Subject: Powered left hand with forearm socket

We make arm prostheses and sell them through fitting clinics. Many below-elbow wearers with small hands find today's powered hands too big and heavy. We want a myoelectric left hand on its own forearm socket, about 300 a year in this size and side.

The hand may be 185 mm long from wrist joint to middle fingertip, and the palm 80 mm wide. With socket and power supply it must weigh under 800 g. In the reference wearer the limb ends 110 mm short of the wrist joint. The clinics scan every limb; no two sockets are alike.

Wearers want a fist, a pinch, a key grip and a pointing finger. Thumb and two fingers should pinch with 30 N, the key grip hold 25 N, and any digit close within 1.5 s. A 15 kg bag hangs from the closed fingers, or lies on the level palm, with no straps on the arm. On the bench, one hooked finger must take 25 kg undamaged. A knock on an open finger must not wreck its drive.

The clinics stock these, so please use them: two skin electrodes, 27 x 18 x 9.5 mm, for 7.4 V; and a quick-disconnect wrist with a 40 mm body and four rotating contacts for 6 A. The wearer turns the wrist with the other hand.

One charge should last 14 hours and 300 grips. Sweat and splashes must not reach the electronics. EN ISO 22523 applies.

It should cost us no more than 4,500 euros to make. We are a small precision workshop: no single tool may cost over 8,000 euros, and two people assemble everything with hand tools. Clinics must be able to replace a damaged finger part without sending the hand back.

The designer's answer:

**What the loads ask**

Two cases size the structure. A 15 kg bag on the level palm, 71 mm beyond the foot of the hand's frame, bends that joint with 147 N x 71 mm = 10.4 N m. The 25 kg hook is harder on a finger: the handle lies about 26.5 mm from the knuckle axis, so the knuckle must hold 245 N x 26.5 mm = 6.5 N m. The grips themselves need less than 2 N m a finger.

A pointing finger and a pinch need fingers that move separately, so one shared motor with a differential is out.

**Where four finger motors fit**

A motor inside each finger would leave the palm free. But the finger's first segment is 39 mm between pivots, and the knuckle boss (11.5 mm radius) and middle joint (5.3 mm) leave 22 mm. The gear motor alone is 37 mm behind its mounting face.

So the motors lie lengthwise in the palm, one under each finger. The knuckles stand 17 mm apart and fan by 3 degrees each, which brings the motors' back ends to 13 mm centres. A 13 mm motor would touch its neighbour; a 10 mm coreless one leaves 3 mm for wires.

**Turning a finger and holding it without current**

A worm wheel in the boss would take the hook's 6.5 N m at 10 mm radius or less: 650 N on one or two small teeth. An M4 x 0.7 lead screw spreads the load over nearly nine turns in a closed finger. Its lead angle is 3.6 degrees, below the friction angle of 5.7 degrees at a coefficient of 0.1, so it locks itself and a held bag draws no current.

At 1.6 A the motor gives 1.6 x 3.5 mN m x 20 x 0.8 = 90 mN m on the screw, which moves the bronze nut with about 280 N. A link pulls a crank pin 7.7 mm from the knuckle axis. For the nut's pull, the lever is 7.4 mm in a pinch and 5.8 mm in a closed finger. After guide and joint losses that leaves about 1.8 N m in a pinch. The pad moves at most 100 mm per radian of knuckle in a pinch, so each finger presses with at least 18 N.

The hook pulls the nut with 6.5 N m / 5.8 mm = 1.12 kN. A 6 x 12 x 4.5 thrust ball bearing, rated at 1.6 kN static, takes this. The screw floats on two flats of the gearhead's shaft, which carries torque only.

**One cheap piece that gives way first**

Strength tests and accidents will overload a finger somewhere. The link between nut and crank is made the weakest piece: two rails of 0.85 x 1.5 mm in hard phosphor bronze. In a closed finger the link leans 8 degrees, so the hook stresses them to 1,130 N / 2.55 mm² = 443 MPa, and they yield at about 500. They should tear near 1.4 kN, before the bearing or the pins.

The same link absorbs knocks. The crank pin can slide 3.3 mm in its window against a spring, so an open finger folds 32 degrees with only the spring's force on the screw.

**The middle joint follows**

A second motor per finger has no room. A tendon only pulls and needs retensioning. A crossed four-bar needs one flat bar, 2 mm hard stainless 301, which pushes and pulls. It folds the middle joint 94 degrees over the knuckle's 92.

**A thumb set by the other hand**

Pinch and key grip need the thumb in two places. A sixth motor would add 17 g, a bridge and wiring, and the cost limit speaks against it. The wearer has a free hand, so the thumb swings by hand through up to 76 degrees. Four disc springs squeeze two bronze flanges with 310 N: 2 x 310 N x 0.22 x 3.6 mm = 0.5 N m. The hardest grip turns the thumb with an estimated 0.22 N m.

Flexion is driven. The same motor sits in the thumb and pushes two links against the yoke. At 1.3 A the nut gives 230 N; at the closed end the lever is 10.7 mm, so the pad, 75 mm out, presses with 33 N.

**Frame, segments and covers**

Chassis, knuckles, thumb frame, yoke and bracket are milled from 7075 aluminium, for strength within 800 g. The 5 mm chassis plate stands on the wrist plate on two rows of M2.5 screws, 9.2 mm apart; the joint should gape only from about 16 N m.

The first finger segment has a curved skin round a deep fork. At 1,200 a year it is investment cast in A356, with a slide in the wax die for the fork, then reamed and tapped. Milling each from solid would spend workshop hours on every skin.

Covers are powder printed in PA12; palm shell and back cover have 1.4 mm walls. Injection moulding would need a tool for each of several undercut shells, against the tool limit and for only 300 sets. Fingertips and palm pads are moulded NBR, in simple press moulds. A pleated chloroprene gaiter covers the thumb's root.

**A socket that hangs on the elbow**

Each socket fits one limb, so both of its shells are printed from the scan. The liner has two wings, 26 mm wide, that close in 4 mm a side above the elbow's condyles. Slits free them as springs, so the elbow passes with about 43 N a side.

A bag on the level arm tips the liner in the outer shell. Bearing only at the brim would leave no lever, so a collar bears 58.5 mm further in and takes 147 N x 241 / 58.5 = 605 N.

**Power and wires**

Motors fill the palm, so the 7.4 V, 1.2 Ah pack (34 x 12.5 x 53 mm) lies between wrist and limb. All five motors at their limits would draw 4 x 1.6 + 1.3 = 7.7 A, above the contacts' 6 A, so the controller shares out 5.2 A. The coaxial contact lets the wrist turn 165 degrees each way without twisting a wire. The thumb's lead runs in a slack loop under the gaiter.

**Assembly and repair**

Each finger is built on its knuckle as a unit, lowered into the palm and held by four screws. The outer fingers go in before the palm shell, the inner ones after it, with their screws reached through holes under the upper pad. To change a torn link, the clinic untucks the gaiter, opens the back cover, unplugs the motor and peels off the upper pad; for an outer finger it also takes off the palm shell, whose screws lie under both pads. With the finger out, it undoes the pivots and the crank pin, lifts off the first segment and pushes the nut's pin out through holes in the stem.

**Check against the brief**

- Size: met; 165 mm from the socket's rim to the fingertip, 174 mm from the wrist's locking balls; palm 70 mm wide; the limits are 185 and 80 mm.
- Mass: 680 g, of which the socket's 265 g is an estimate, and at least 699 g with the larger pack that a full day needs; to be weighed.
- Pinch: met by calculation, 2 x 18 N = 36 N against 30 N; the thumb, with a 14 mm lever there, can press with 230 N x 14 / 75 = 43 N. Key grip: met by calculation, 33 N at the closed end against 25 N.
- Closing: 0.95 s for a finger and 1.2 s for the thumb at the motors' nominal speed; to be timed under load.
- 15 kg bag: missed at the socket. Fingers and frame hold the bag by calculation. On the level palm the bought wrist must carry 147 N x 81 mm = 12 N m, which its supplier has yet to confirm. The wings hold an estimated 160 N against 154 N for bag and prosthesis at rest. That is thin, and too little once the bag swings: at 20 degrees to each side it pulls 147 N x (3 - 2 cos 20°) = 165 N, with the prosthesis 172 N. What the wings hold is to be tested on the wearer. The wings need stiffer roots and a deeper step above the condyles, worked out for a clear reserve with a swinging bag; the elbow will pass less easily, the skin bear more, and the printed roots, bent harder each time, must be tested for fatigue.
- 25 kg on one finger: met by calculation, with 13% before the link stretches; sample links must be pulled to prove it.
- Knock: met for a blow that folds the open finger by up to 32 degrees. A harder one reaches link, nut and screw, and one that bends the finger backward loads the link and the end of the crank pin's track at once; both to be tested.
- Four grips: met, with a motor for each finger and a thumb that swings. Electrodes: met, in windows of 27.5 x 18.5 mm. Wrist coupling: met, in a 40 mm seat, with 5.3 A through the 6 A contacts. Limb room: met, the liner's floor lies 107.4 mm from the socket's rim, against 110 mm.
- One charge: missed on these figures. 300 grips take up to 300 x (5 x 0.45 A x 2.4 s + 5.2 A x 0.5 s) = 0.67 Ah, and electronics at 50 mA with electrodes at up to 20 mA take 0.98 Ah in 14 hours, against 1.2 Ah. Letting the controller sleep between commands would save part of that; to be tested. The pack must grow to at least 0.67 + 0.98 = 1.65 Ah, plus what it loses with age; that adds at least 19 g, and its room has to be worked out.
- Splashes: missed until a splash test is passed. The socket's board is sealed toward its switch, and the electrodes are bedded in silicone; the finger joints, the control board's cover and the liner's seat in the outer shell are not sealed. Seals would add drag and width at every knuckle. Instead, the control board and the back of the socket's board are to be coated, the grip switch is to be a sealed one, silicone grease is to fill both boards' plugs, the battery's and the wrist contact's, and the motors' encoder caps are to be sealed. All of it is still to be added to the model and splash-tested, rotating contacts included; clinics must regrease a plug after a repair.
- EN ISO 22523: to be tested.
- Finger repair at the clinic: met, with hand tools; a bonded tip is changed together with its shell and joint block.
- Assembly by two people with hand tools: not shown; the pressed pins and bushes must be tried on a first hand.
- Cost and tool limit: not costed; parts, hours and tools must be priced against 4,500 and 8,000 euros before release. The hand-set thumb and wrist, printed covers and simple rubber moulds serve them.
- Upkeep: 0.1 mm of wear in the thumb's brake costs a seventh of its hold; a fifth of a turn on the swing pin restores it.

The model that follows still has the softer wings and the 1.2 Ah pack, and lacks the added splash protection. We can't release the hand until wings and pack are changed and tested, the splash protection has passed its test, the wrist is confirmed for 12 N m, the other tests listed above are passed, and parts, hours and tools are priced.

design.py (build123d, millimetres) builds the pieces and their assembly, and ends with product, the parts list, where each made piece names the folder of its shop programs. Part 1 of 3:

FILE: design.py
"""Five-motor myoelectric left hand on its forearm socket."""
import math
from functools import cache
from itertools import accumulate

from build123d import *


# Hand frame: origin in the middle of the socket's rim, x from index to little finger, y to the back of the hand.
# Every digit has the same frame at its pivot: x along the pivot, y to its back, z toward its tip.
RIM = 215  # length of the socket
FINGERS = ("index", "middle", "ring", "little")
KNUCKLE_PITCH, KNUCKLE_FAN = 17, 3
KNUCKLE_HEIGHT = (87.5, 88, 86.5, 86)
KNUCKLE_ARCH = (0, 1.5, 1.5, 0)
KNUCKLE_RANGE = 92
POSE = (0, KNUCKLE_RANGE, KNUCKLE_RANGE, 0)
PROXIMAL_L = 39
THUMB_PIVOT, THUMB_LEAN, THUMB_RANGE = (-39.5, -22, 24), 25, (-18, 40)
SWING_AXIS, SWING_RANGE = (-14, -16.5), 76  # there it meets index and middle finger; the adjuster, 1 mm further in, stops it at 68 under the index

# Outer bodies, as rows: z, x0, x1, y0, y1, fullness of the front and of the back (2 is an ellipse)
PALM = [(0, -24.4, 24.4, -24.4, 24.4, 2, 2), (10, -27.3, 27, -24, 24, 2.1, 2.2), (19, -28.8, 28.9, -23, 23.2, 2.35, 2.4),
        (28, -29.7, 30.8, -21.5, 22.3, 2.6, 2.7), (38, -30.7, 32.2, -18, 21.2, 3, 2.9), (48, -32.2, 33.4, -14, 20, 3.6, 3),
        (57, -33.7, 34.2, -12.3, 18.8, 4.3, 3.2), (66, -35.3, 34.7, -12, 17.5, 4.6, 3.6), (76, -35, 34.4, -10.8, 16.6, 4.6, 3.8),
        (87, -33.8, 33.6, -8.8, 15.6, 4.6, 3.8)]
PROXIMAL = [(0, -8.1, 8.1, -11.3, 13.3, 4.6, 4), (4, -8.1, 8.1, -10.8, 14.6, 4.4, 3.4), (9, -8.1, 8.1, -9.5, 14.4, 3.8, 2.9),
            (16, -7.6, 7.6, -8.4, 12.3, 3.2, 2.8), (23, -7.1, 7.1, -7.2, 9.9, 3.1, 2.8), (29, -6.8, 6.8, -6.2, 7.8, 3.2, 3),
            (34, -6.8, 6.8, -5.2, 6.4, 3.4, 3.3), (PROXIMAL_L, -6.8, 6.8, -5.2, 5.4, 3.4, 3.4)]
DISTAL_ROOT = [(0.5, -6.1, 6.1, -9.4, 5.6, 3, 3.8), (8, -6.7, 6.7, -9.9, 4.4, 2.9, 3.3)]
DISTAL = {"long": [*DISTAL_ROOT, (14, -6.9, 6.9, -10.6, 2.6, 2.7, 3), (20, -6.9, 6.9, -13.2, -0.2, 2.5, 2.6),
                   (26, -7.1, 7.1, -17.6, -3.2, 2.3, 2.3), (30.5, -6.9, 6.9, -20, -6.2, 2.2, 2.2)],
          "medium": [*DISTAL_ROOT, (14, -6.9, 6.9, -10.6, 2.4, 2.7, 3), (19, -6.9, 6.9, -12.8, 0, 2.5, 2.6),
                     (25, -7, 7, -17.2, -3.2, 2.3, 2.3), (29, -6.8, 6.8, -19.4, -5.8, 2.2, 2.2)],
          "short": [*DISTAL_ROOT, (12, -6.8, 6.8, -9.9, 3.4, 2.6, 3.1), (16, -6.7, 6.7, -10.4, 2.2, 2.4, 2.6),
                    (21, -6.8, 6.8, -12.6, 0.8, 2.3, 2.3), (25, -6.7, 6.7, -13.6, -0.2, 2.2, 2.2)]}
TIP_SIZE = ("medium", "long", "medium", "short")
THUMB_ROWS = [(21, -10.7, 10.7, -1.9, 19.5, 2.4, 2.4), (35, -10.7, 10.7, -1.9, 19.5, 2.4, 2.4), (44, -10.7, 10.7, -2.3, 19.3, 2.4, 2.3),
              (55, -10, 10, -0.4, 19.1, 2.4, 2.3), (66, -9.8, 9.8, -0.3, 19, 2.4, 2.3),
              (75, -10, 10, -2.8, 17, 2.4, 2.3), (83, -9.2, 9.2, -2.3, 15, 2.4, 2.3)]
SOCKET = [(26.3, 0), (26.1, -14), (26.3, -30), (27, -46), (28.4, -65), (30.6, -87), (33.6, -112), (36.2, -140), (37.5, -180), (37.9, -RIM)]  # radius, z

# Finger linkage, as (y, z): a crossed four-bar, and a crank that the drive nut pulls
ANCHOR = (5.5, 6.5)  # fixed end of the coupling link
LUG = (-6.7, 4.7)  # its moving end, from the middle joint
CRANK_R, CRANK_ANGLE = 7.7, 42  # its lever is 7.4 in a tripod grip and 5.8 in a closed finger
# The fuse link's two rails carry 25 kg hooked on one finger without stretching, and tear before the thrust bearing, the pins or the casting give.
FUSE_L, FUSE_W, FUSE_T, FUSE_RAIL, FUSE_TAIL = 20.4, 4.6, 1.5, 0.85, 0.6
FUSE_EYE, FUSE_EYE_WALL, FUSE_WINDOW, ANVIL = 3.1, 1, (17, 3.8), (1.5, 1.7)
GIVE = 3.3  # the drive pin slides in the link's window, so a knock folds the open finger by 32 degrees; the spring guide then stands on the anvil
GUIDE_D, GUIDE_HEAD, GUIDE_LIFT = 2.2, (3.7, 0.6), 0.15  # the window's shoulders keep the spring loaded until the drive pin's point lifts the head off them
# The return spring holds the finger out, firmly enough to press a key, and straightens it after a knock.
SPRING_D, SPRING_WIRE, SPRING_COILS, SPRING_FREE = 3.6, 0.6, 15.5, 19.5
GUIDE_SEAT = (2.45, 1)  # the spring's closed end coil is pressed on this, so that both go in as one
LINK_T, LINK_W, LINK_EYE, LINK_PLAY = 2, 3.2, 2.4, 0.2
PIVOT_D, PIN_D, LINK_PIN_D, PIN_PLAY, PRESS = 3, 2, 2.5, 0.04, 0.02  # a dowel's seat is reamed under size by PRESS
DRIVE_PIN_D, DRIVE_PIN_ENDS, DRIVE_PIN_POINT = 3, (-7.2, 7.5), 0.4
DRIVE_PIN_THREAD, DRIVE_PIN_PITCH, DRIVE_PIN_KEY = 4, 0.5, 1.5  # it screws out to change the fuse link
HEAD_D, SINK_D, RECESS = {2: 3.8, 2.5: 4.7}, {2: 4.4, 2.5: 5.5}, 0.33  # ISO 14581 heads in ISO 15065 countersinks
BUSH_D, BUSH_L, BUSH_FLANGE, BUSH_T, BUSH_PROUD = 4.5, 2.75, 7.5, 0.75, 0.2
KNUCKLE_BUSH_L, KNUCKLE_BUSH_FLANGE, KNUCKLE_BUSH_PROUD = 3, 7, 0.1
CAST_PLAY = 0.4  # between a cast fork and the bushes' flanges

# Drive, along z from the shoulder that takes its thrust
SCREW_D, LEAD, SCREW_L, GEARING, MOTOR_RPM = 4, 0.7, 18.5, 20, 20200
RATED_AMPS, PEAK_AMPS, THUMB_AMPS = 0.45, 1.6, 1.3  # 3.5 mN m an amp, x 20 x 0.8, move a nut with 280 N (the thumb's 230 N) at a friction of 0.1
NUT_SPEED = MOTOR_RPM / GEARING / 60 * LEAD
# Each screw's collar lies between a thrust ball bearing, for the grip, and a flanged bush, for the other way. It floats on the
# two flats of the gearhead's shaft, which so takes torque only.
THRUST, THUMB_THRUST, THRUST_WALL = (6, 12, 4.5), (4, 9, 4), 1.5  # F6-12M and F4-9M
COLLAR_D, THUMB_COLLAR_D, COLLAR_L, END_PLAY, JOURNAL_PLAY = 10, 8, 1.8, 0.1, 0.02
NECK_D, NECK_Z = 3, (-0.5, 1)
SCREW_BUSH_D, SCREW_BUSH_L, SCREW_BUSH_FLANGE = 5.5, 3, 9
MOTOR_D, MOTOR_FACE, MOTOR_L, NOSE_L, NOSE_PITCH = 10, -9.5, 37, 3, 0.5
SHAFT_D, SHAFT_L, SHAFT_FLATS, SHAFT_PLAY, SHAFT_SOCKET_R = 2, 2.4, 1.5, 0.05, 0.3
SCREW_BACK, SHAFT_SOCKET_L = MOTOR_FACE + 0.3, 2.3
NUT_W, NUT_BACK, NUT_FRONT, NUT_ABOVE, NUT_BELOW, NUT_OFFSET, NUT_PLAY = 6.4, 3.2, 8.65, 3.2, 3, 5.3, 0.05  # it slides between pocket and chassis
RUNNER_L, RUNNER_T, RUNNER_WAY = 5, 2.05, 2.2  # two runners take the link's tilt to the chassis, so the guides cost 8% of the thrust
CLEVIS_W, CLEVIS_FLOOR, CLEVIS_TOP = FUSE_T + LINK_PLAY, 2.7, 2.7
STEM_W, BARREL_D, CORE_PLAY = 13.6, 12.6, 0.05
BARREL_END = MOTOR_FACE - NOSE_L
MOTOR_SLEEVE_D, MOTOR_SLEEVE_RIM, MOTOR_SLEEVE_RELIEF = 12.5, 0.8, (11.8, 1.2)  # a finger's bearing is wider than its gearhead, which is screwed into a sleeve

# Knuckle
BOSS_R, BOSS_W, SLOT_W = 11.5, 10.5, 2.6
SAW_D, SAW_CUTS = 63, ((20.6, 3), (-11, 29.5))  # the slot is two plunges of a slitting saw; one breaks out under the boss
SCREW_Y, SHOULDER = 3.2, -30.8
STEM_FRONT, STEM_BACK, STEM_TOP, POCKET_TOP = -5.5, 10, -11.8, -10.7
ARC_W, ARC_SPARE, ACCESS_D = DRIVE_PIN_D + 0.4, 0.25, LINK_PIN_D + 0.2  # the drive pin's track; its ends stop the finger
NUT_STOP = (5.5, -10)  # past open the nut runs on for 0.7 against the return spring, whose load homes the drive, and then lands on this pin
SPRING_ROOM_W, SPRING_HOLE_Y, SPRING_HOLE_L = 4.4, -2.5, 8.5
SPRING_ROOM = ((-7.7, -13, 6), (-8.8, -7, 4.2))  # milled from the back, as floor, bottom and top
STEM_HOLE_X, STEM_HOLE_Z = 5, (-19, -29)

# Finger segments
FORK_W, FORK_R, HOOD_END, WALL_END = BOSS_W + 2 * KNUCKLE_BUSH_PROUD + CAST_PLAY, 11.9, 3.9, 10
BLOCK_W, HUB_R, OPENING_R = 7.4, 5.3, 1.3
CHANNEL_W = BLOCK_W + 2 * BUSH_PROUD + CAST_PLAY
CHANNEL = [(-6.7, 12.4), (-8.1, 9.8), (-8.1, 0), (12.2, 0), (12.2, 6), (9.8, 14), (7, 22), (4.4, 29.5), (-4.6, 29.5), (-4.6, 27)]
WINDOW = [(-8, 28.1), (4.7, 28.1), (4.4, 34.6), (8, 34.6), (8, 46), (-8, 46)]
PAD_W, PAD_L, PAD_T, PAD_R, PAD_ROLL = 8.6, 15.4, 1.6, 2, 0.4
PAD_SEAT = Pos(0, -7, 19.6) * Rot(80, 0, 0)
PANEL = [(-4.4, -8.8, 2.6), (4.4, -8.8, 2.6), (3.5, 8.8, 2), (-3.5, 8.8, 2)]  # the sunk panel on the segment's back
PANEL_SEAT = Pos(0, 9, 22) * Rot(-71, 0, 180)
TANG = [(-7.6, 10), (-6, 17, 1), (-1.5, 17, 1), (3.3, 1.2)]
BLOCK_SAW_D, BLOCK_SAW_AT = 40, (-17.7, -0.5)
SHELL_EDGE, SHELL_EDGE_R = [(-14, 10.2), (-9, 10.2), (-5, 6.9, 3), (8, 5.7)], 0.8
TIP_SEAM, TONGUE_END = {"long": 26.3, "medium": 25, "short": 21}, {"long": 14.6, "medium": 13.8, "short": 12.4}
TIP_LEAN = {"long": -2.4, "medium": -2.4, "short": -1}
TIP_WALL, STRIP_W, STRIP_END, SEAM = 1.1, 5.2, 2.5, 0.25

# Thumb
THUMB_SCREW_Y, THUMB_SHOULDER, THUMB_ARM, ARM_DROOP, THUMB_LINK_L = 8.8, 30.8, 14.5, 18, 18.5
THUMB_SCREW_L, THUMB_NUT = 21, (-4.7, 2.3)
# 100 N on the back of the tip lift the nut with 170 N: the cover bears 75 MPa, and its pins 300 N.
NUT_COVER_W, NUT_COVER_Z, COVER_PIN_Y, COVER_PIN_Z = 5.8, (9.8, 23, 28.5), 14.6, (17.5, 26)
FRAME_FRONT, FRAME_BACK, EAR_R, FORK_TOP, THUMB_HOLE_Z = 2.5, 16.6, 4.8, 7.3, 28.2  # the shell screws lie above the links' travel
THUMB_ROOT, THUMB_WALL, CUFF_T, CUFF_Z = THUMB_SHOULDER + 0.2, 1.2, 0.6, 36  # walls and ridge
BEAD_Z, BEAD_GROOVE, BEAD_GRIP = (33.1, 35.5), 1.6, 0.4  # the cuff's bead stretches by a sixth to pass the ridge
SLEEVE_BORE, SPIGOT_TOP, LEAD_WAY = BARREL_D + 0.05, 52, (3.5, 2.4, 3.2)  # the shell is reamed to sit on the frame's barrel: 5 MPa at a grip of 40 N
LEAD_SLOT_W, LEAD_SLOT_Z = 3.4, 41.8  # in the spigot the lead's way is an open slot, which the front shell covers
THUMB_SEAM, THUMB_GROOVE = [(-6, 41.5), (4.6, 42.2), (10, 43.8), (14, 48), (15.4, 55), (15.6, 64), (15.8, 70), (16.3, 73), (17.1, 76), (22, 79.5)], 0.6
THUMB_PAD_EDGE = [(-7, 44), (-0.8, 45.7), (2.1, 49.2), (4.4, 54), (5.8, 63), (6.2, 72), (8, 79.4), (12, 83.8), (16, 85.6), (22, 86)]
YOKE_H, YOKE_HUB_R, YOKE_W, YOKE_END_R = 11, 5.5, 6, 3.2
TAIL_L, TAIL_W, TAIL_H, ADJUSTER_R, MAGNET_AT = 10.2, 5, 5.6, 7.5, (-6.3, 3.3)
TAIL_STEP = [(-9, -13), (-2, -6, 2.5), (9, -6), (9, -13)]
SWING_D, SWING_STEP_D, SWING_HEAD_D, SWING_KEY = 4, 5, 6.5, (2.5, 2)
SWING_THREAD, SWING_PITCH, SWING_THREAD_TOP, SWING_BORE_END = 3, 0.5, -8.5, -9.2
SWING_BUSH_D, SWING_BUSH_L, SWING_BUSH_FLANGE = 5.5, 4, 9.5
# The swing pin is screwed down on four disc springs in series until they squeeze both dry bronze flanges with 310 N. That holds the thumb with
# 0.5 N m wherever it is set; the hardest grip turns it with 0.22. The springs travel 0.72, so 0.1 of wear costs a seventh, and a fifth of a turn takes it up.
DISC_D, DISC_BORE, DISC_T, DISC_CONE, DISCS, FRICTION_W, FRICTION_T = 10, 5.2, 0.5, 0.07, 4, 9.2, 1
BRACKET_Z, SWING_GAP = (-11, 13.7), (-YOKE_H / 2 - BUSH_T, 10.5)  # the gap takes the disc springs unloaded, with 0.25 to spare
BRACKET_BOSS_D, BRACKET_BOSS_Z, BRACKET_THREAD = 6, -14, 4.5
BRACKET_WALL, BRACKET_HALF, BRACKET_HOLES = 5.8, 9.5, ((6, 12.1), (6, -8.6), (-6, -8.6))
STOP_X, STOP_Y, STOP_R, ADJUSTER_L = 6.2, 3.8, 3.2, 6  # a step on the bracket's wall meets the adjuster, whose tip so stays within the tail's sweep
HALL_Z, HALL_L = 6.3, 8
LEAD_CLIP, TIE_HOLE = (3.2, 1.35, 27), (-21, 38.5)  # where the thumb's lead is held
PLUNGER_NOSE, PLUNGER_Z = 5.72, (2.7, -2.7)  # two plungers add 0.15 N m at either end
DIMPLES = ((0, 2.2), (SWING_RANGE + 5, 3))  # swing and diameter; the wide one lies past the stop, so its flank draws the yoke onto the adjuster

# Palm
SHELL_T, SHELL_BOTTOM, SHELL_SEAM_Y = 1.4, 1.1, 6
BAND_SEAM = [(-30, 78), (5, 68.6), (40, 68.6)]
SCOOP = [(-14, -11.6), (-9, -10.3), (-4, -11.5), (0, -11.9), (5, -11.1), (9.5, -8.4), (12.2, -4.6), (13.1, -1.6)]  # the band's top, round each knuckle
BAND_T, BAND_LIP, WEB_RISE = 2.5, 2.2, 1.4
PAD_PROUD, PAD_SUNK, PAD_EDGE_R = 0.9, 0.4, 0.7
UPPER_PAD = [(-25.8, 71.6, 2), (32.2, 71.6, 2), (32, 58, 20), (30.6, 46, 0.9), (28.6, 46, 0.9), (28, 50.4, 2), (20.5, 54.6, 4), (-11, 55.2, 20), (-24.8, 56.6, 3)]
HEEL_PAD = [(-3.5, 53.4, 1), (19.8, 53.2, 4), (27, 49, 2), (25.2, 26, 3), (19, 23.2, 5), (8.4, 24, 3.5), (7.4, 41.5, 14)]
CHASSIS_FRONT, CHASSIS_BACK, CHASSIS_RELIEF = -8.2, -3.2, (45.5, 52)
CHASSIS = [(-18, 1), (-6.5, 1), (-6.5, 11.5, 2.5), (6.5, 11.5, 2.5), (6.5, 1), (18, 1), (21, 30), (26, 50, 3), (30.4, 55, 2), (31.5, 69.4, 2), (27.5, 72.5, 2),
           (0, 74), (-27.5, 74, 2), (-31.5, 70.9, 2), (-30.4, 56.5, 2), (-26, 51.5, 3), (-23.6, 36), (-23.6, 12, 3)]
EAR_X, EAR_FRONT = 26, -7  # its ears, for the outermost stem screws, are thinned to clear the shell
CHASSIS_WINDOWS = [[(-3, 16, 2.5), (13, 16, 2.5), (13, 30, 2.5), (8, 37, 2.5), (-3, 37, 2.5)],
                   [(-10, 42, 2.5), (10, 42, 2.5), (10, 51, 2.5), (-10, 51, 2.5)]]
CHASSIS_WAYS = ((2.3, -6.9, -25), (4, -10, -17.6), (6.5, -3.8, -46.5))  # room for fuse link, return spring and barrel, as width, floor and end from each knuckle
# The foot stands on two rows of screws, the second in its toes: it gapes from 16 N m, and 15 kg on the level palm give 10.4.
FOOT_X, FOOT_THREAD, TOE_SCREW = (-15.4, -9.2, 9.2, 15.4), 7.5, (9.2, -14.9)  # the toes are drilled through
TOE_X, TOE_FRONT, TOE_TOP = (6.5, 12), -17.4, 9.5
TAB_HOLES, TAB_W, PALM_HOLES, PILLARS = ((-8, 65), (8, 65)), 5.6, ((-7.5, 58.3), (17, 35)), ((-14.6, 41), (14.6, 41))
TAB_T, PALM_SCREW_Y, PILLAR_L, STANDOFF_L, STUD_L = 1.6, -11.2, 15, 4, 3.5
BOARD_W, BOARD_H, BOARD_T, BOARD_Z = 42, 37, 1, 43
MODE_SWITCH_Z, WRIST_PADS, THUMB_SOCKETS, SOCKET_PITCH = 45, 36.4, (48.8, 57.4), 10
MOTOR_NETS = {"{}_A": "yellow", "{}_B": "green", "{}_M1": "red", "{}_M2": "white", "+3V3": "blue", "GND": "black"}
WRIST_NETS = {"+7V4": "red", "GND": "black", "EMG_OPEN": "yellow", "EMG_CLOSE": "green"}
MODE_KEY = Pos(0, 19.7, MODE_SWITCH_Z) * Rot(-83, 0, 0)
KEY_SIZE, KEY_STEM, COVER_SCREW_Y = (6.5, 10), 3.8, 19.3  # the stem stands 0.5 clear of the switch

# Gaiter: its foot is drawn on a plane that faces the thumb's root, its folds as rings of eight points
GAITER_PLANE = Plane.XZ.rotated((0, 0, -50))
GAITER_FOOT = [(18, 25), (9.5, 42.5), (-7, 48.6), (-22, 44), (-25, 25), (-17, 7), (-3, 2.2), (13.5, 7)]
GAITER_HOLE = [(14.5, 25), (7.5, 40), (-7, 46), (-19.5, 41.5), (-22.5, 25), (-15.5, 9.5), (-3, 5), (11, 9.5)]
GAITER_RINGS = [[(-9.8, -28.4, 27), (-14, -22.2, 41), (-28.5, -15.5, 44.5), (-37, -2, 38.5), (-41, 0.5, 20), (-44.5, -13, 6.5), (-37.5, -25, 4.5), (-21, -31, 15)],
                [(-25, -32, 33), (-28.5, -26, 41.5), (-36, -17, 44), (-44.5, -6, 38.5), (-54.5, -4, 24), (-57.5, -20.5, 15), (-50, -32, 13.5), (-37.5, -36, 23.5)],
                [(-43, -35, 35.5), (-38, -27, 43.5), (-42, -17, 46.5), (-51, -8.5, 42.5), (-61, -9, 33.5), (-64.9, -23, 26.3), (-61.3, -32.7, 25.3), (-53, -36.5, 30)]]
GAITER_T, FOLD_DEPTH = 0.9, 1.9
# In the web and behind the thumb the four valleys deepen to pleats, which pay out as it swings: each one's depth at every fourth step round the gaiter
PLEATS = ((8, 9, 7.5, 4, 1, 0, 0, 0, 0, 0, 1, 5),
          (7.5, 4, 1.5, 1, 0.5, 0.5, 2, 3, 4.5, 7, 9, 10),
          (2.5, 0.5, 0, 0, 0, 0, 1, 2.5, 3.5, 6.5, 7, 5.5),
          (1.5, 0, 0, 0, 0, 0, 0, 0, 0.5, 1.5, 2.5, 2))
FLAPS, FLAP_L, FLAP_T = ((-5, 8), (16, 39)), 2.6, 1.3  # two long flaps are tucked under the shells: their ends, in steps round the foot

# Wrist and socket
PLATE_R, PLATE_BOTTOM, PLATE_FLOOR, PLATE_TOP, PLATE_RIM = 22.7, -1.5, 1, 3.5, 1.3
PLATE_HOLES = [(12 * math.sin(math.radians(a)), -12 * math.cos(math.radians(a))) for a in (0, 120, 240)]
CONTACT_HEAD, CONTACT_Y, CONTACT_H = (9, 6.4), 3.8, 8.5
RING_R, RING_FLANGE_R, RING_TOP, RING_SEAT, RING_BOTTOM, RING_BORE_R = 24, 25.2, 0.8, -7.7, -14, 23
COUPLING_D, COUPLING_FACE, COUPLING_BOTTOM, STUB_R, WRIST_RANGE = 40, -4.6, -18, 15, 165  # quick-disconnect wrist
WRIST_KEY_W, WRIST_KEY_R = 5, 21  # the coupling is pushed straight in, with its leads plugged; its key takes the wrist's torque
LOCK_D, LOCK_PITCH, LOCK_BORE, LOCK_Z, LOCK_NOTCH = 44, 1, 38.6, (-6, -2), (41, 3)  # a threaded ring holds it down
SOCKET_T = 2.1
PORT = Rot(0, 0, -11) * Pos(0, -27.6, -46.5) * Rot(87, 0, 0)
BEZEL, CUP, CUP_L, BEZEL_H = (11.3, 10), (10.3, 9), 6.8, 1.8
BUTTON_X, BUTTON, CHARGE_X, CHARGE = -2.7, (5.8, 9, 2.6), 4, (2.8, 8, 1)
SWITCH, SWITCH_STEM, BUTTON_FLANGE = (5.8, 5.8, 4.2), 2.6, 0.8
SEAL_T, SEAL_GRIP, SEAL_TOP = 1.5, 0.25, SWITCH[2] - CUP_L
PACK, PACK_AT, PRINT_PLAY = (34, 12.5, 53), (0, 7, -99), 0.25
LINER = [(0.01, -105), (14, -109), (21.5, -119), (24.8, -134), (29, -150), (33.5, -161)]
LINER_T, LINER_SEAT, ELECTRODE, ELECTRODE_AT = 2.4, -163, (18, 27, 9.5), (21.6, -136)
ELECTRODE_ARMS, ARM_SEAT = (5, 36, 1.5), 4.2
# The liner's wings close in above the elbow's condyles, 4 a side: the arm hangs on them and cannot turn. Two slits free each as a leaf spring
# of 11 N/mm, so the elbow passes with 43 N a side and 27 MPa; on skin their shoulders hold about 160 N.
WING_INSIDE = [(28.2, -161.7), (29, -171), (31.2, -182), (32, -191), (31.7, -198), (28.3, -205), (28, -208), (29.3, -RIM)]
WING_OUTSIDE = [(35.5, -166), (33.8, -172), (34.7, -182), (35.1, -191), (34.3, -199), (30.9, -206), (30.5, -209), (31.8, -RIM)]
WING_HALF, SLIT_W, SLIT_END, WING_TIP, BRIM_R = 13, 3, -167, (-214.5, 11), 1
WING = [(WING_HALF, *WING_TIP), (WING_HALF, SLIT_END, 1.4), (WING_HALF + SLIT_W, SLIT_END, 1.4)]
BRIM = [(-45, -178), (-30, -180, 10), (-22, -188, 5), (-WING_HALF - SLIT_W, -188, 3), *[(-y, *rest) for y, *rest in WING[::-1]],
        *WING, (WING_HALF + SLIT_W, -194, 3), (22, -194, 5), (31, -185, 10), (45, -183)]
OUTER_BRIM = [(-45, -177.5), (-30, -178), (-16, -177), (0, -176.5), (14, -177.5), (31, -182.5), (45, -182.5)]
COLLAR_Z, COLLAR_GAP = (-112, -109), 8  # the liner also bears in the shell here, 60 from the screws: 15 kg on a level arm press with 600 N
BRIM_SCREWS, BRIM_SCREW_AT, BRIM_SCREW_D, BRIM_SCREW_L = (45, 90, 135, 225, 270, 315), (37.1, -169), 3, 6
INSERT_D, INSERT_L = 4, 4  # the hole, into which an insert's 4.6 knurl is melted


HAND = Pos(0, 0, RIM)
THUMB = Pos(*THUMB_PIVOT) * Rot(0, 0, 90) * Rot(-THUMB_LEAN, 0, 0)
KNUCKLES = [Pos((i - 1.5) * KNUCKLE_PITCH, KNUCKLE_ARCH[i], KNUCKLE_HEIGHT[i]) * Rot(0, (i - 1.5) * KNUCKLE_FAN, 0) for i in range(4)]
UP = (Align.CENTER, Align.CENTER, Align.MIN)
DOWN = (Align.CENTER, Align.CENTER, Align.MAX)


# ---- Sculpted bodies

def loop(points):
    """A closed smooth curve."""
    return Wire([Edge.make_spline([Vector(p) for p in points], periodic=True, parameters=list(range(len(points) + 1)))])


def oval(z, x0, x1, y0, y1, front, back, widest=None):
    """The section of one row; widest is the y of its widest line."""
    x, y = (x0 + x1) / 2, (y0 + y1) / 2 if widest is None else widest
    points = []
    for k in range(24):
        c, s = -math.sin(k * math.pi / 12), math.cos(k * math.pi / 12)
        n = back if s > 0 else front
        r = (abs(c) ** n + abs(s) ** n) ** (-1 / n)
        points.append((x + (x1 - x) * r * c, y + (y1 - y if s > 0 else y - y0) * r * s, z))
    return loop(points)


def spread(rows, steps, count):
    """Rows at even steps, on curves that pass through the given ones without overshoot."""
    rates = [[(v - u) / h for u, v in zip(a, b)] for a, b, h in zip(rows, rows[1:], steps)]
    slopes = [rates[0], *([2 * p * q / (p + q) if p * q > 0 else 0 for p, q in zip(a, b)] for a, b in zip(rates, rates[1:])), rates[-1]]
    out = []
    for i in range(count):
        s, k = i * sum(steps) / (count - 1), 0
        while k < len(steps) - 1 and s > steps[k]:
            s, k = s - steps[k], k + 1
        t, h = s / steps[k], steps[k]
        out.append([(1 + 2 * t) * (1 - t) ** 2 * a + t * (1 - t) ** 2 * h * p + t * t * (3 - 2 * t) * b + t * t * (t - 1) * h * q
                    for a, b, p, q in zip(rows[k], rows[k + 1], slopes[k], slopes[k + 1])])
    return out


def inset(rows, wall):
    """The rows of the face that lies one wall further in."""
    out = []
    for k, row in enumerate(rows):
        a, b = rows[max(k - 1, 0)], rows[min(k + 1, len(rows) - 1)]
        out.append((row[0], *(row[i] + wall * math.hypot(1, (b[i] - a[i]) / (b[0] - a[0])) * (1 if i % 2 else -1) for i in range(1, 5)), *row[5:]))
    return out


def dome(row, depth, lean=0.0, square=2.0):
    """Rows that close an end over depth; its top lies lean further in y, and square above 2 keeps it wide in x."""
    z, x0, x1, y0, y1, *fullness = row
    out = []
    for angle in (12, 24, 36, 48, 60, 72, 84):
        c, s = math.cos(math.radians(angle)), math.sin(math.radians(angle))
        wide, y, half = (1 - s ** square) ** (1 / square), (y0 + y1) / 2 + lean * s, (y1 - y0) / 2 * c
        out.append((z + depth * s, x0 * wide, x1 * wide, y - half, y + half, *(2 + (n - 2) * c for n in fullness)))
    return out


def body(rows, count=24, widest=None):
    steps = [math.hypot(b[0] - a[0], max(abs(v - u) for u, v in zip(a[1:5], b[1:5]))) for a, b in zip(rows, rows[1:])]
    return Solid.make_loft([oval(*row, widest) for row in spread(rows, steps, count)])


@cache
def palm_body(wall=0.0):
    rows = inset(PALM, wall)
    past = 1 + wall / 2
    return body([(-past, *rows[0][1:]), *rows[1:-1], (rows[-1][0] + past, *rows[-1][1:])], 12)


@cache
def proximal_body():
    return body([*dome(PROXIMAL[0], -11.3, -1, 5)[::-1], *PROXIMAL, *dome(PROXIMAL[-1], 5.3, -0.1, 3.8)], 44, widest=0)


@cache
def distal_body(size, wall=0.0):
    rows = inset(DISTAL[size], wall)
    return body([(rows[0][0] - wall, *rows[0][1:]), *rows[1:], *dome(rows[-1], 7.6 - 2 * wall, TIP_LEAN[size])], 26)


@cache
def thumb_body(wall=0.0):
    rows = inset(THUMB_ROWS, wall)
    return body([(rows[0][0] - 1 - wall, *rows[0][1:]), *rows[1:], *dome(rows[-1], 8.2 - wall, 1.5)], 30)


@cache
def socket_body(wall=0.0):
    with BuildPart() as solid:
        with BuildSketch(Plane.XZ):
            with BuildLine():
                side = Spline([(r - wall, z) for r, z in SOCKET])
                Polyline(side @ 1, (0, -RIM), (0, 0), side @ 0)
            make_face()
        revolve(axis=Axis.Z)
    return solid.part.rotate(Axis.Z, 90)


# ---- Features

def outline(points):
    """A polygon; a third number rounds that corner."""
    face = Face(Wire.make_polygon([p[:2] for p in points]))
    for p in points:
        if len(p) > 2:
            face = face.fillet_2d(p[2], [face.vertices().sort_by_distance((*p[:2], 0))[0]])
    return face if face.normal_at().Z > 0 else -face


def curved(points, *corners):
    """A face between a smooth line and straight edges."""
    line = Edge.make_spline([Vector(p) for p in points])
    return Face(Wire([line, *Wire.make_polygon([points[-1], *corners, points[0]], close=False).edges()]))


def prism(face, plane, start, end):
    return Solid.extrude(plane.offset(start) * face, plane.z_dir * (end - start))


def across(face, width):
    """A side view (y, z), as wide on both sides of x = 0."""
    return prism(face, Plane.YZ, -width / 2, width / 2)


def block(x0, x1, y0, y1, z0, z1):
    return Solid.make_box(x1 - x0, y1 - y0, z1 - z0, Plane((x0, y0, z0)))


def turned(points):
    """A half section (radius, z), revolved."""
    return Solid.revolve(Plane.XZ * outline(points), 360, Axis.Z)


def drill(at, way, d, depth, sink=0.0, point=False):
    """A hole in the part being built, with a 90 degree countersink or lead-in, and the drill's point if it is blind."""
    mouth = [(0, -1), (sink / 2, -1), (sink / 2, 0), (d / 2, (sink - d) / 2)] if sink else [(0, 0), (d / 2, 0)]
    add(Plane(at, z_dir=way) * turned([*mouth, (d / 2, depth), (0, depth + 0.3 * d * point)]), mode=Mode.SUBTRACT)


def tapped(at, way, d, pitch, depth):
    """A blind thread over its deeper tap hole."""
    drill(at, way, d, depth)
    drill(at, way, d - pitch, depth + 3 * pitch, point=True)


def rod(at, way, d, length):
    return Solid.make_cylinder(d / 2, length, Plane(at, z_dir=way))


def largest(part):
    return part.solids().sort_by(SortBy.VOLUME)[-1]


# ---- Linkage

def swung(point, angle):
    c, s = math.cos(math.radians(angle)), math.sin(math.radians(angle))
    return point[0] * c - point[1] * s, point[0] * s + point[1] * c


def heading(a, b):
    return math.degrees(math.atan2(b[1] - a[1], b[0] - a[0]))


CRANK = swung((-CRANK_R, 0), -CRANK_ANGLE)
COUPLING_L = math.dist(ANCHOR, (LUG[0], PROXIMAL_L + LUG[1]))
THUMB_ANCHOR = swung((THUMB_ARM, 0), THUMB_LEAN - ARM_DROOP)
YOKE_PIVOT = (THUMB_PIVOT[0] - SWING_AXIS[0], THUMB_PIVOT[1] - SWING_AXIS[1])
YOKE_END = tuple(a + b for a, b in zip((YOKE_PIVOT[0], 0), swung((-THUMB_ARM, 0), ARM_DROOP)))  # x and z
SWING = Pos(*SWING_AXIS, THUMB_PIVOT[2])
BRACKET_BACK = CHASSIS_FRONT - SWING_AXIS[1]
FOOT_Y = (CHASSIS_FRONT + CHASSIS_BACK) / 2
FOOT_SCREWS = [*((x, FOOT_Y) for x in FOOT_X), *((s * TOE_SCREW[0], TOE_SCREW[1]) for s in (-1, 1))]
STEM_HOLES = [(p.X, p.Z) for k in KNUCKLES for s in (-1, 1) for z in STEM_HOLE_Z for p in [(k * Pos(s * STEM_HOLE_X, 0, z)).position]]
STEM_SCREWS, EAR_SCREWS = STEM_HOLES[2:-2], STEM_HOLES[:2] + STEM_HOLES[-2:]
STEM_SINKS = ((STEM_SCREWS, SINK_D[2]), (EAR_SCREWS, SINK_D[2] + 2 * (EAR_FRONT - CHASSIS_FRONT)))
BRACKET_SCREWS = [(SWING_AXIS[0] + x, THUMB_PIVOT[2] + z) for x, z in BRACKET_HOLES]


def nut_pin(angle):
    y, z = swung(CRANK, angle)
    return SCREW_Y - NUT_OFFSET, z - math.sqrt(FUSE_L ** 2 - (y - SCREW_Y + NUT_OFFSET) ** 2)


def trunnion(angle):
    y, z = swung(THUMB_ANCHOR, -angle)
    return THUMB_SCREW_Y, z + math.sqrt(THUMB_LINK_L ** 2 - (y - THUMB_SCREW_Y) ** 2)


def middle_angle(angle):
    """How far the coupling link folds the middle joint at that knuckle angle."""
    joint, anchor, arm = (0, PROXIMAL_L), swung(ANCHOR, -angle), math.hypot(*LUG)
    far = math.dist(joint, anchor)
    opening = math.degrees(math.acos((far ** 2 + arm ** 2 - COUPLING_L ** 2) / (2 * far * arm)))
    return (heading(joint, anchor) - opening - heading((0, 0), LUG) + 180) % 360 - 180


def lug_pin(angle):
    y, z = swung(LUG, middle_angle(angle))
    return swung((y, PROXIMAL_L + z), angle)


# ---- Fingers

FINGER_COLLAR, THUMB_COLLAR = -THRUST[2], MOTOR_FACE + THUMB_THRUST[2] + COLLAR_L
FINGER_BUSH_Z, THUMB_BUSH_Z = FINGER_COLLAR - COLLAR_L - END_PLAY - BUSH_T, THUMB_COLLAR + END_PLAY + BUSH_T
MOTOR_SLEEVE_SEAT = BARREL_END + MOTOR_SLEEVE_RIM
FINGER_BARREL = (STEM_W, MOTOR_SLEEVE_SEAT, MOTOR_SLEEVE_D, FINGER_BUSH_Z + 1, 0, SCREW_D + 0.5)
THUMB_BARREL = (BARREL_D, BARREL_END, MOTOR_D, MOTOR_FACE + 1, THUMB_BUSH_Z, SCREW_BUSH_D)


def drive_seat(frame, outside, end, thread, thread_end, floor, hole):
    """The barrel that takes a drive: a threaded bore, whose floor bears the screw's thrust."""
    mouth, way = (frame * Pos(0, 0, end)).position, Plane(frame).z_dir
    add(rod(mouth, way, outside, -end))
    drill(mouth, way, hole, THRUST_WALL - end + 0.1)
    drill(mouth, way, thread - NOSE_PITCH + CORE_PLAY, floor - end)
    drill(mouth, way, thread, thread_end - end, sink=thread + 0.2)


FINGER_DRIVE = Pos(0, SCREW_Y, SHOULDER)
THUMB_DRIVE = Pos(0, THUMB_SCREW_Y, THUMB_SHOULDER) * Rot(180, 0, 0)
POCKET_W = NUT_W + 2 * NUT_PLAY
KNUCKLE_BUSH_X = BOSS_W / 2 + KNUCKLE_BUSH_PROUD - BUSH_T


def make_knuckle():
    with BuildPart() as knuckle:
        with BuildSketch(Plane.YZ) as side:
            Circle(BOSS_R)
            add(outline([(STEM_FRONT, SHOULDER), (STEM_BACK, SHOULDER), (STEM_BACK, 0), (STEM_FRONT, 0)]))
            fillet(side.vertices().filter_by(lambda v: -BOSS_R < v.Y < -1), 2.1)
        extrude(amount=STEM_W / 2, both=True)
        for s in (1, -1):
            add(block(*sorted((s * BOSS_W / 2, s * STEM_W)), -15, 15, STEM_TOP, 15), mode=Mode.SUBTRACT)
        with BuildSketch(Plane.YZ):
            with Locations(*SAW_CUTS):
                Circle(SAW_D / 2)
        extrude(amount=SLOT_W / 2, both=True, mode=Mode.SUBTRACT)
        with BuildSketch(Plane.XZ.offset(-SCREW_Y - NUT_BACK - NUT_PLAY)):  # the nut's pocket
            with Locations((0, (POCKET_TOP + SHOULDER + THRUST_WALL) / 2)):
                RectangleRounded(POCKET_W, POCKET_TOP - SHOULDER - THRUST_WALL, 1.6)
        extrude(amount=20, mode=Mode.SUBTRACT)
        for floor, bottom, top in SPRING_ROOM:
            with BuildSketch(Plane.XZ.offset(-floor)):
                with Locations((0, (bottom + top) / 2)):
                    SlotOverall(top - bottom, SPRING_ROOM_W, rotation=90)
            extrude(amount=floor - BOSS_R - 1, mode=Mode.SUBTRACT)
        drill((0, SPRING_HOLE_Y, BOSS_R), (0, 0, -1), SPRING_ROOM_W, SPRING_HOLE_L)  # the fuse link goes in through this with its spring
        with BuildSketch(Plane.YZ):
            SlotArc(Edge.make_three_point_arc(*(swung(CRANK, a) for a in (-ARC_SPARE, KNUCKLE_RANGE / 2, KNUCKLE_RANGE + ARC_SPARE))), ARC_W)
        extrude(amount=BOSS_W, both=True, mode=Mode.SUBTRACT)
        drive_seat(FINGER_DRIVE, *FINGER_BARREL)
        with BuildSketch(Plane.XZ.offset(-STEM_FRONT - RUNNER_WAY)):  # the runners' groove
            with Locations((0, SHOULDER)):
                RectangleRounded(POCKET_W, 2 * RUNNER_L, 1.6)
        extrude(amount=RUNNER_WAY, mode=Mode.SUBTRACT)
        for s in (1, -1):
            drill((s * BOSS_W / 2, 0, 0), (-s, 0, 0), KNUCKLE_BUSH_FLANGE + 0.2, BOSS_W / 2 - KNUCKLE_BUSH_X)
            drill((s * KNUCKLE_BUSH_X, 0, 0), (-s, 0, 0), BUSH_D, BOSS_W / 2, sink=BUSH_D + 0.8)
            for z in STEM_HOLE_Z:
                tapped((s * STEM_HOLE_X, STEM_FRONT, z), (0, 1, 0), 2, 0.4, 6)
        drill((BOSS_W / 2, *ANCHOR), (-1, 0, 0), PIN_D - PRESS, BOSS_W, sink=PIN_D + 0.6)
        drill((BOSS_W / 2, *NUT_STOP), (-1, 0, 0), PIN_D - PRESS, BOSS_W)
        for angle in (0, KNUCKLE_RANGE):  # the nut's pin is pressed in and out through these
            drill((STEM_W / 2, *nut_pin(angle)), (-1, 0, 0), ACCESS_D, STEM_W)
    return knuckle.part


def proximal_hollows():
    """What the wax die's slide forms, what its front half forms, and the panel in its back half."""
    with BuildPart() as slide:
        add(across(outline([(-16, -16), (16, -16), (16, HOOD_END), (0, HOOD_END), (0, WALL_END), (-16, WALL_END)]), FORK_W))
        fillet(slide.edges().filter_by(Axis.Y).group_by(Axis.Z)[-1], OPENING_R)
        Cylinder(FORK_R, FORK_W, rotation=(0, 90, 0))
        add(across(outline(CHANNEL), CHANNEL_W))
    with BuildPart() as window:
        add(across(outline(WINDOW), CHANNEL_W))
        fillet(window.edges().filter_by(Axis.Y).group_by(Axis.Z)[0], OPENING_R)
    with BuildPart() as recess:
        with BuildSketch(Plane(PAD_SEAT)):
            RectangleRounded(PAD_W + 0.2, PAD_L + 0.2, PAD_R + 0.1)
        extrude(amount=8, dir=(0, -1, 0))
    with BuildPart() as panel:
        with BuildSketch(Plane(PANEL_SEAT)):
            add(outline(PANEL))
        extrude(amount=4, dir=(0, 1, 0))
    return slide.part, window.part, recess.part, panel.part


KNUCKLE_W, MIDDLE_W = 2 * PROXIMAL[0][2], 2 * PROXIMAL[-1][2]


def make_proximal():
    skin, hollows = proximal_body(), proximal_hollows()
    with BuildPart() as segment:
        add(skin)
        for hollow in hollows:
            add(hollow, mode=Mode.SUBTRACT)
        for s in (1, -1):
            for width, z in ((KNUCKLE_W, 0), (MIDDLE_W, PROXIMAL_L)):
                drill((s * (width / 2 + 0.3), 0, z), (-s, 0, 0), PIVOT_D, 4, sink=PIVOT_SINK + 0.6)
        drill((0, *CRANK), (-1, 0, 0), DRIVE_PIN_D, -DRIVE_PIN_ENDS[0])  # the drive pin is screwed down on this seat's flat floor
        drill((0, *CRANK), (1, 0, 0), DRIVE_PIN_THREAD, KNUCKLE_W)
    return segment.part


def make_finger_pad():
    with BuildPart() as pad:
        with BuildSketch():
            RectangleRounded(PAD_W, PAD_L, PAD_R)
        extrude(amount=PAD_T)
        fillet(pad.edges().group_by(Axis.Z)[-1], PAD_ROLL)
    return pad.part


def make_joint_block():
    with BuildPart() as joint:
        with BuildSketch(Plane.YZ) as side:
            Circle(HUB_R)
            add(outline([(0, 1.2), (9, 1.2), (9, 9), (0, 9)]), mode=Mode.SUBTRACT)
            add(outline([(0, 0), (-4.5, -0.8), (-9.5, 3, 2.6), (-9.5, 10, 0.3), *TANG]))
            fillet(side.vertices().sort_by_distance((-HUB_R, -0.2, 0))[0], 2)
            fillet([side.vertices().sort_by_distance((*p, 0))[0] for p in (TANG[0], TANG[-1])], 1.55)
        extrude(amount=BLOCK_W / 2, both=True)
        with BuildSketch(Plane.YZ):
            with Locations(BLOCK_SAW_AT):
                Circle(BLOCK_SAW_D / 2)
        extrude(amount=(LINK_T + LINK_PLAY) / 2, both=True, mode=Mode.SUBTRACT)
        for s in (1, -1):
            drill((s * BLOCK_W / 2, 0, 0), (-s, 0, 0), BUSH_FLANGE + 0.2, BUSH_T - BUSH_PROUD)
            drill((s * (BLOCK_W / 2 - BUSH_T + BUSH_PROUD), 0, 0), (-s, 0, 0), BUSH_D, BLOCK_W / 2, sink=BUSH_D + 0.5)
        drill((-BLOCK_W / 2, *LUG), (1, 0, 0), PIN_D + 0.05, BLOCK_W / 2, sink=HEAD_D[2])
        drill((BLOCK_W / 2, *LUG), (-1, 0, 0), PIN_D, BLOCK_W / 2)
    return joint.part


def tip_zone(size, gap):
    """Where a finger is rubber: the cap, a tongue down the front and a strip down the back."""
    top, end = TIP_SEAM[size] - gap, TONGUE_END[size] - gap
    half = [(5.2 + gap, top - 1.4), (3.4 + gap, (top + end) / 2 - 0.6), (1.8 + gap, end + 1.3)]
    tongue = curved([*half, (0, end), *[(-x, z) for x, z in half[::-1]]], (-7.4, top + 0.4), (7.4, top + 0.4))
    front = across(outline([(-3, 0), (DISTAL[size][-2][3] + 7, top + 1), (-30, top + 1), (-30, 0)]), 20)
    with BuildPart() as zone:
        add(block(-10, 10, -30, 10, top, 45))
        add(prism(tongue, Plane.XZ, 0, 28) & front)
        add(block(-STRIP_W / 2 - gap, STRIP_W / 2 + gap, -5.5, 9, STRIP_END - gap, top + 1))
    return zone.part - distal_body(size, TIP_WALL)


def finger_shell(size):
    skin, rubber = distal_body(size), tip_zone(size, SEAM)
    with BuildPart() as shell:
        add(skin)
        add(across(outline([*SHELL_EDGE, (8, -2), (-14, -2)]), 20) - block(-3.6, 3.6, 0, 9, 1.4, 9), mode=Mode.SUBTRACT)
        fillet(shell.edges().filter_by(lambda e: (e @ 0.5).Z < SHELL_EDGE[0][1] - 0.1 and abs((e @ 0.5).X) > BLOCK_W / 2), SHELL_EDGE_R)
        add(rubber, mode=Mode.SUBTRACT)
        seat = [(-9.6, 0), (-9.6, 10.2), (-8.6, 10.2), (-7.4, 11.1), (-6.03, 17.1), (-1.45, 17.1), (3.1, 2.1), (4.1, 1.35), (4.1, 0)]
        add(across(outline(seat), BLOCK_W + 0.3), mode=Mode.SUBTRACT)  # bonded on the block's tang
    return largest(shell.part)


def fingertip(size):
    skin, rubber = distal_body(size), tip_zone(size, 0)
    with BuildPart() as tip:
        add(skin)
        add(rubber, mode=Mode.INTERSECT)
    return tip.part


def make_finger_shell_long():
    return finger_shell("long")


def make_finger_shell_medium():
    return finger_shell("medium")


def make_finger_shell_short():
    return finger_shell("short")


def make_fingertip_long():
    return fingertip("long")


def make_fingertip_medium():
    return fingertip("medium")


def make_fingertip_short():
    return fingertip("short")


LINK_SCREW_L, LINK_SCREW_PLAIN = 7, 4.8  # the link turns on the plain part


def make_link_screw():
    with BuildPart() as screw:
        add(make_screw(PIN_D, LINK_SCREW_L, sink=HEAD_D[2]))
        drill((0, 0, 0), (0, 0, -1), 1.2, RECESS * PIN_D, point=True)
    return screw.part


def make_coupling_link():
    with BuildPart() as link:
        with BuildSketch() as flat:
            add(outline([(0, LINK_W / 2), (0, -LINK_W / 2), (COUPLING_L, -LINK_EYE), (COUPLING_L, -0.3)]))
            with Locations((0, 0), (COUPLING_L, 0)):
                Circle(LINK_EYE)
            fillet(flat.vertices().filter_by(lambda v: COUPLING_L - LINK_EYE < v.X < COUPLING_L - 1), 1.5)
            with Locations((0, 0), (COUPLING_L, 0)):
                Circle((PIN_D + PIN_PLAY) / 2, mode=Mode.SUBTRACT)
        extrude(amount=LINK_T / 2, both=True)
    return link.part

def make_fuse_link():
    """Its origin is on the drive pin. The anvil at its window's end centres the return spring, and ends the give."""
    end, inner, eye, (anvil_l, anvil_w) = FUSE_WINDOW[0], FUSE_WINDOW[1] / 2, FUSE_EYE / 2, ANVIL
    outer, shoulder = inner + FUSE_RAIL, DRIVE_PIN_D / 2 - GUIDE_LIFT + inner - GUIDE_HEAD[0] / 2
    with BuildPart() as link:
        with BuildSketch():
            with Locations((-FUSE_TAIL, 0)):
                Circle(eye + FUSE_EYE_WALL)
            with Locations((FUSE_L + FUSE_TAIL, 0)):
                Circle(FUSE_W / 2)
            edge = [(-FUSE_TAIL, eye + FUSE_EYE_WALL), (shoulder, outer), (end, outer), (FUSE_L + FUSE_TAIL, FUSE_W / 2)]
            add(outline([*edge, *[(x, -y) for x, y in edge[::-1]]]))
            flank = [(0, eye), (shoulder - inner + eye, eye), (shoulder, inner), (end, inner, 0.2), (end, anvil_w / 2, 0.2), (end - anvil_l, anvil_w / 2)]
            add(outline([*flank, *[(x, -y, *r) for x, y, *r in flank[::-1]]]), mode=Mode.SUBTRACT)
            Circle(eye, mode=Mode.SUBTRACT)
            with Locations((FUSE_L, 0)):
                Circle((LINK_PIN_D + PIN_PLAY) / 2, mode=Mode.SUBTRACT)
        extrude(amount=FUSE_T / 2, both=True)
    return link.part


SPRING_SEAT = DRIVE_PIN_D / 2 + GUIDE_HEAD[1]
SPRING_L = FUSE_WINDOW[0] - SPRING_SEAT
GUIDE_L = SPRING_L - ANVIL[0] - GIVE


def make_spring_guide():
    """Its origin is under the head, which the spring presses on the drive pin."""
    r, head, high, seat, seat_l = GUIDE_D / 2, GUIDE_HEAD[0] / 2, GUIDE_HEAD[1], GUIDE_SEAT[0] / 2, GUIDE_SEAT[1]
    with BuildPart() as guide:
        add(turned([(0, -high), (head, -high), (head, 0), (seat, 0), (seat, seat_l), (r, seat_l + 0.4),
                    (r, GUIDE_L - PIVOT_CHAMFER), (r - PIVOT_CHAMFER, GUIDE_L), (0, GUIDE_L)]))
    return guide.part


PIVOT_SHANK, PIVOT_THREAD, PIVOT_MOUTH, PIVOT_CHAMFER = 2.98, 4, 2.5, 0.1
PIVOT_SUNK, PIVOT_SINK = (SINK_D[2] - PIVOT_MOUTH) / 2, SINK_D[2] + 0.2


def make_drive_pin():
    """A hardened pin with a cone point, a threaded head and a hexagon socket."""
    (tip, top), r, head, neck = DRIVE_PIN_ENDS, PIVOT_SHANK / 2, DRIVE_PIN_THREAD / 2, FORK_W / 2
    with BuildPart() as pin:
        add(turned([(0, tip), (r - DRIVE_PIN_POINT, tip), (r, tip + DRIVE_PIN_POINT), (r, neck), (head, neck), (head, top), (0, top)]))
        drill((0, 0, top), (0, 0, -1), DRIVE_PIN_KEY, DRIVE_PIN_KEY - 0.3, point=True)
        with BuildSketch(Plane.XY.offset(top)):
            RegularPolygon(DRIVE_PIN_KEY / 2 + 0.01, 6, major_radius=False)
        extrude(amount=0.3 - DRIVE_PIN_KEY, mode=Mode.SUBTRACT)
    return pin.part


def pivot_pin(width):
    """Tapped M2 at both ends. The screws tighten in its countersunk mouths, 0.1 clear of the fork, and so cannot draw the cheeks together."""
    half = width / 2 - PIVOT_SUNK
    with BuildPart() as pin:
        Cylinder(PIVOT_SHANK / 2, 2 * half)
        chamfer(pin.edges().filter_by(GeomType.CIRCLE), PIVOT_CHAMFER)
        Cylinder(0.8, 2 * half, mode=Mode.SUBTRACT)
        for s in (1, -1):
            drill((0, 0, s * half), (0, 0, -s), 2, PIVOT_THREAD, sink=PIVOT_MOUTH)
    return pin.part


def make_knuckle_pin():
    return pivot_pin(KNUCKLE_W)


def make_joint_pin():
    return pivot_pin(MIDDLE_W)


def make_return_spring():
    with BuildPart() as spring:
        with BuildSketch():
            Circle(SPRING_D / 2)
            Circle(SPRING_D / 2 - SPRING_WIRE, mode=Mode.SUBTRACT)
        extrude(amount=SPRING_L)
    return spring.part


# ---- Drives

FINGER_SCREW = (SCREW_L, THRUST[0], COLLAR_D, FINGER_COLLAR)
THUMB_SCREW = (THUMB_SCREW_L, SCREW_D, THUMB_COLLAR_D, THUMB_COLLAR)
SHAFT_SOCKET = (SHAFT_FLATS + SHAFT_PLAY, SHAFT_D + SHAFT_PLAY, SHAFT_SOCKET_R)


def drive_screw(tip, journal_d, collar_d, collar):
    """Thread, neck, journal, collar and tail; tip and collar are the z of their front faces."""
    r, journal, tail, (neck, run_out) = SCREW_D / 2, (journal_d - JOURNAL_PLAY) / 2, (SCREW_D - JOURNAL_PLAY) / 2, NECK_Z
    with BuildPart() as screw:
        add(turned([(0, tip), (r - 0.5, tip), (r, tip - 0.5), (r, run_out), (NECK_D / 2, run_out), (NECK_D / 2, neck), (journal, neck), (journal, collar),
                    (collar_d / 2, collar), (collar_d / 2, collar - COLLAR_L), (tail, collar - COLLAR_L), (tail, SCREW_BACK + 0.3), (tail - 0.3, SCREW_BACK), (0, SCREW_BACK)]))
        drill((0, 0, SCREW_BACK), (0, 0, 1), SHAFT_FLATS, SHAFT_SOCKET_L + 0.5, point=True)
        with BuildSketch(Plane.XY.offset(SCREW_BACK)):
            RectangleRounded(*SHAFT_SOCKET)
        extrude(amount=SHAFT_SOCKET_L, mode=Mode.SUBTRACT)
    return screw.part


def make_lead_screw():
    return drive_screw(*FINGER_SCREW)


def make_thumb_screw():
    """It pushes, so its bearing lies behind the collar."""
    return drive_screw(*THUMB_SCREW)


NOSE_ROOM = MOTOR_FACE + 0.9


def make_motor_sleeve():
    """Threaded outside for the knuckle and inside for the gearhead; its lip carries the screw's bush."""
    r, neck, bore, core = MOTOR_SLEEVE_D / 2, MOTOR_SLEEVE_RELIEF[0] / 2, SCREW_BUSH_D / 2, (MOTOR_D - NOSE_PITCH) / 2
    top, seat, run_out = FINGER_BUSH_Z, MOTOR_SLEEVE_SEAT, MOTOR_SLEEVE_SEAT + MOTOR_SLEEVE_RELIEF[1]
    with BuildPart() as sleeve:
        add(turned([(bore, NOSE_ROOM), (bore, top - 0.2), (bore + 0.2, top), (r - 0.3, top), (r, top - 0.3), (r, run_out), (neck, run_out), (neck, seat),
                    (STEM_W / 2, seat), (STEM_W / 2, BARREL_END), (MOTOR_D / 2, BARREL_END), (MOTOR_D / 2, MOTOR_FACE), (core, MOTOR_FACE), (core, NOSE_ROOM)]))
    return sleeve.part


def make_drive_nut():
    """Its origin is on the screw's axis, level with the link pin."""
    with BuildPart() as nut:
        add(block(-NUT_W / 2, NUT_W / 2, -NUT_FRONT, NUT_BACK, -NUT_BELOW, NUT_ABOVE))
        chamfer(nut.edges().filter_by(Axis.Y), 1.1)
        add(block(-NUT_W / 2, NUT_W / 2, -NUT_FRONT, RUNNER_T - NUT_FRONT, -NUT_BELOW - RUNNER_L, 0))
        add(block(-CLEVIS_W / 2, CLEVIS_W / 2, -10, -CLEVIS_FLOOR, -10, 10), mode=Mode.SUBTRACT)
        add(block(-NUT_W / 2, NUT_W / 2, -10, -NUT_BACK, CLEVIS_TOP, 10), mode=Mode.SUBTRACT)  # clears the return spring
        drill((0, 0, NUT_ABOVE), (0, 0, -1), SCREW_D, 10)
        drill((NUT_W / 2, -NUT_OFFSET, 0), (-1, 0, 0), LINK_PIN_D - PRESS, NUT_W, sink=LINK_PIN_D + 0.4)
    return nut.part


THUMB_LINKS_W = YOKE_W + LINK_PLAY + 2 * FUSE_T
THUMB_POCKET_W = THUMB_LINKS_W + LINK_PLAY


def make_thumb_nut():
    """Its trunnions lie on the screw's axis, so that the links don't tip it."""
    with BuildPart() as nut:
        add(block(-YOKE_W / 2, YOKE_W / 2, -NUT_BACK, NUT_BACK, *THUMB_NUT))
        chamfer(nut.edges().filter_by(Axis.X), 0.4)
        Cylinder(PIN_D / 2, THUMB_LINKS_W, rotation=(0, 90, 0))
        drill((0, 0, THUMB_NUT[1]), (0, 0, -1), SCREW_D, 10)
    return nut.part


def make_thumb_link():
    """One eye turns on the nut's trunnion; the other is pressed on the yoke's pin."""
    with BuildPart() as link:
        with BuildSketch():
            with Locations((THUMB_LINK_L / 2, 0)):
                SlotCenterToCenter(THUMB_LINK_L, FUSE_W)
            Circle((PIN_D + PIN_PLAY) / 2, mode=Mode.SUBTRACT)
            with Locations((THUMB_LINK_L, 0)):
                Circle((PIN_D - PRESS) / 2, mode=Mode.SUBTRACT)
        extrude(amount=FUSE_T / 2, both=True)
    return link.part


def make_gear_motor():
    """Planetary head with a threaded nose, coreless motor, encoder cap."""
    r, z = MOTOR_D / 2, MOTOR_FACE
    with BuildPart() as case:
        add(turned([(1.03, z - 2), (1.03, z), (r - 0.3, z), (r, z - 0.3), (r, BARREL_END), (r + 0.6, BARREL_END), (r + 0.6, BARREL_END - 1),
                    (r, BARREL_END - 1), (r, z - 9.8), (r - 0.3, z - 10), (r, z - 10.2), (r, z - 34), (r - 0.4, z - 34),
                    (r - 0.4, z - MOTOR_L + 0.4), (r - 0.8, z - MOTOR_L), (0, z - MOTOR_L), (0, z - 2)]))
    return case.part


def make_motor_shaft():
    with BuildPart() as shaft:
        add(rod((0, 0, MOTOR_FACE - 1.95), (0, 0, 1), SHAFT_D - 0.01, SHAFT_L + 1.95))
        for s in (1, -1):
            add(block(*sorted((s * SHAFT_FLATS / 2, s * SHAFT_D)), -2, 2, MOTOR_FACE, 0), mode=Mode.SUBTRACT)
    return shaft.part


def make_thrust_washer(bore, d, width):
    """The thrust bearing's housing washer."""
    r0, r1, face = bore / 2 + 0.1, d / 2, -0.3 * width
    with BuildPart() as washer:
        add(turned([(r0, 0), (r1, 0), (r1, face), (r0, face)]))
    return washer.part


def make_thrust_race(bore, d, width):
    """Its shaft washer, with the caged balls."""
    r0, r1, top, face = bore / 2, d / 2 - 0.1, -0.3 * width, -0.7 * width
    with BuildPart() as race:
        add(turned([(r0, -width), (r1, -width), (r1, face), (r1 - 0.5, face), (r1 - 0.5, top), (r0 + 0.5, top), (r0 + 0.5, face), (r0, face)]))
    return race.part
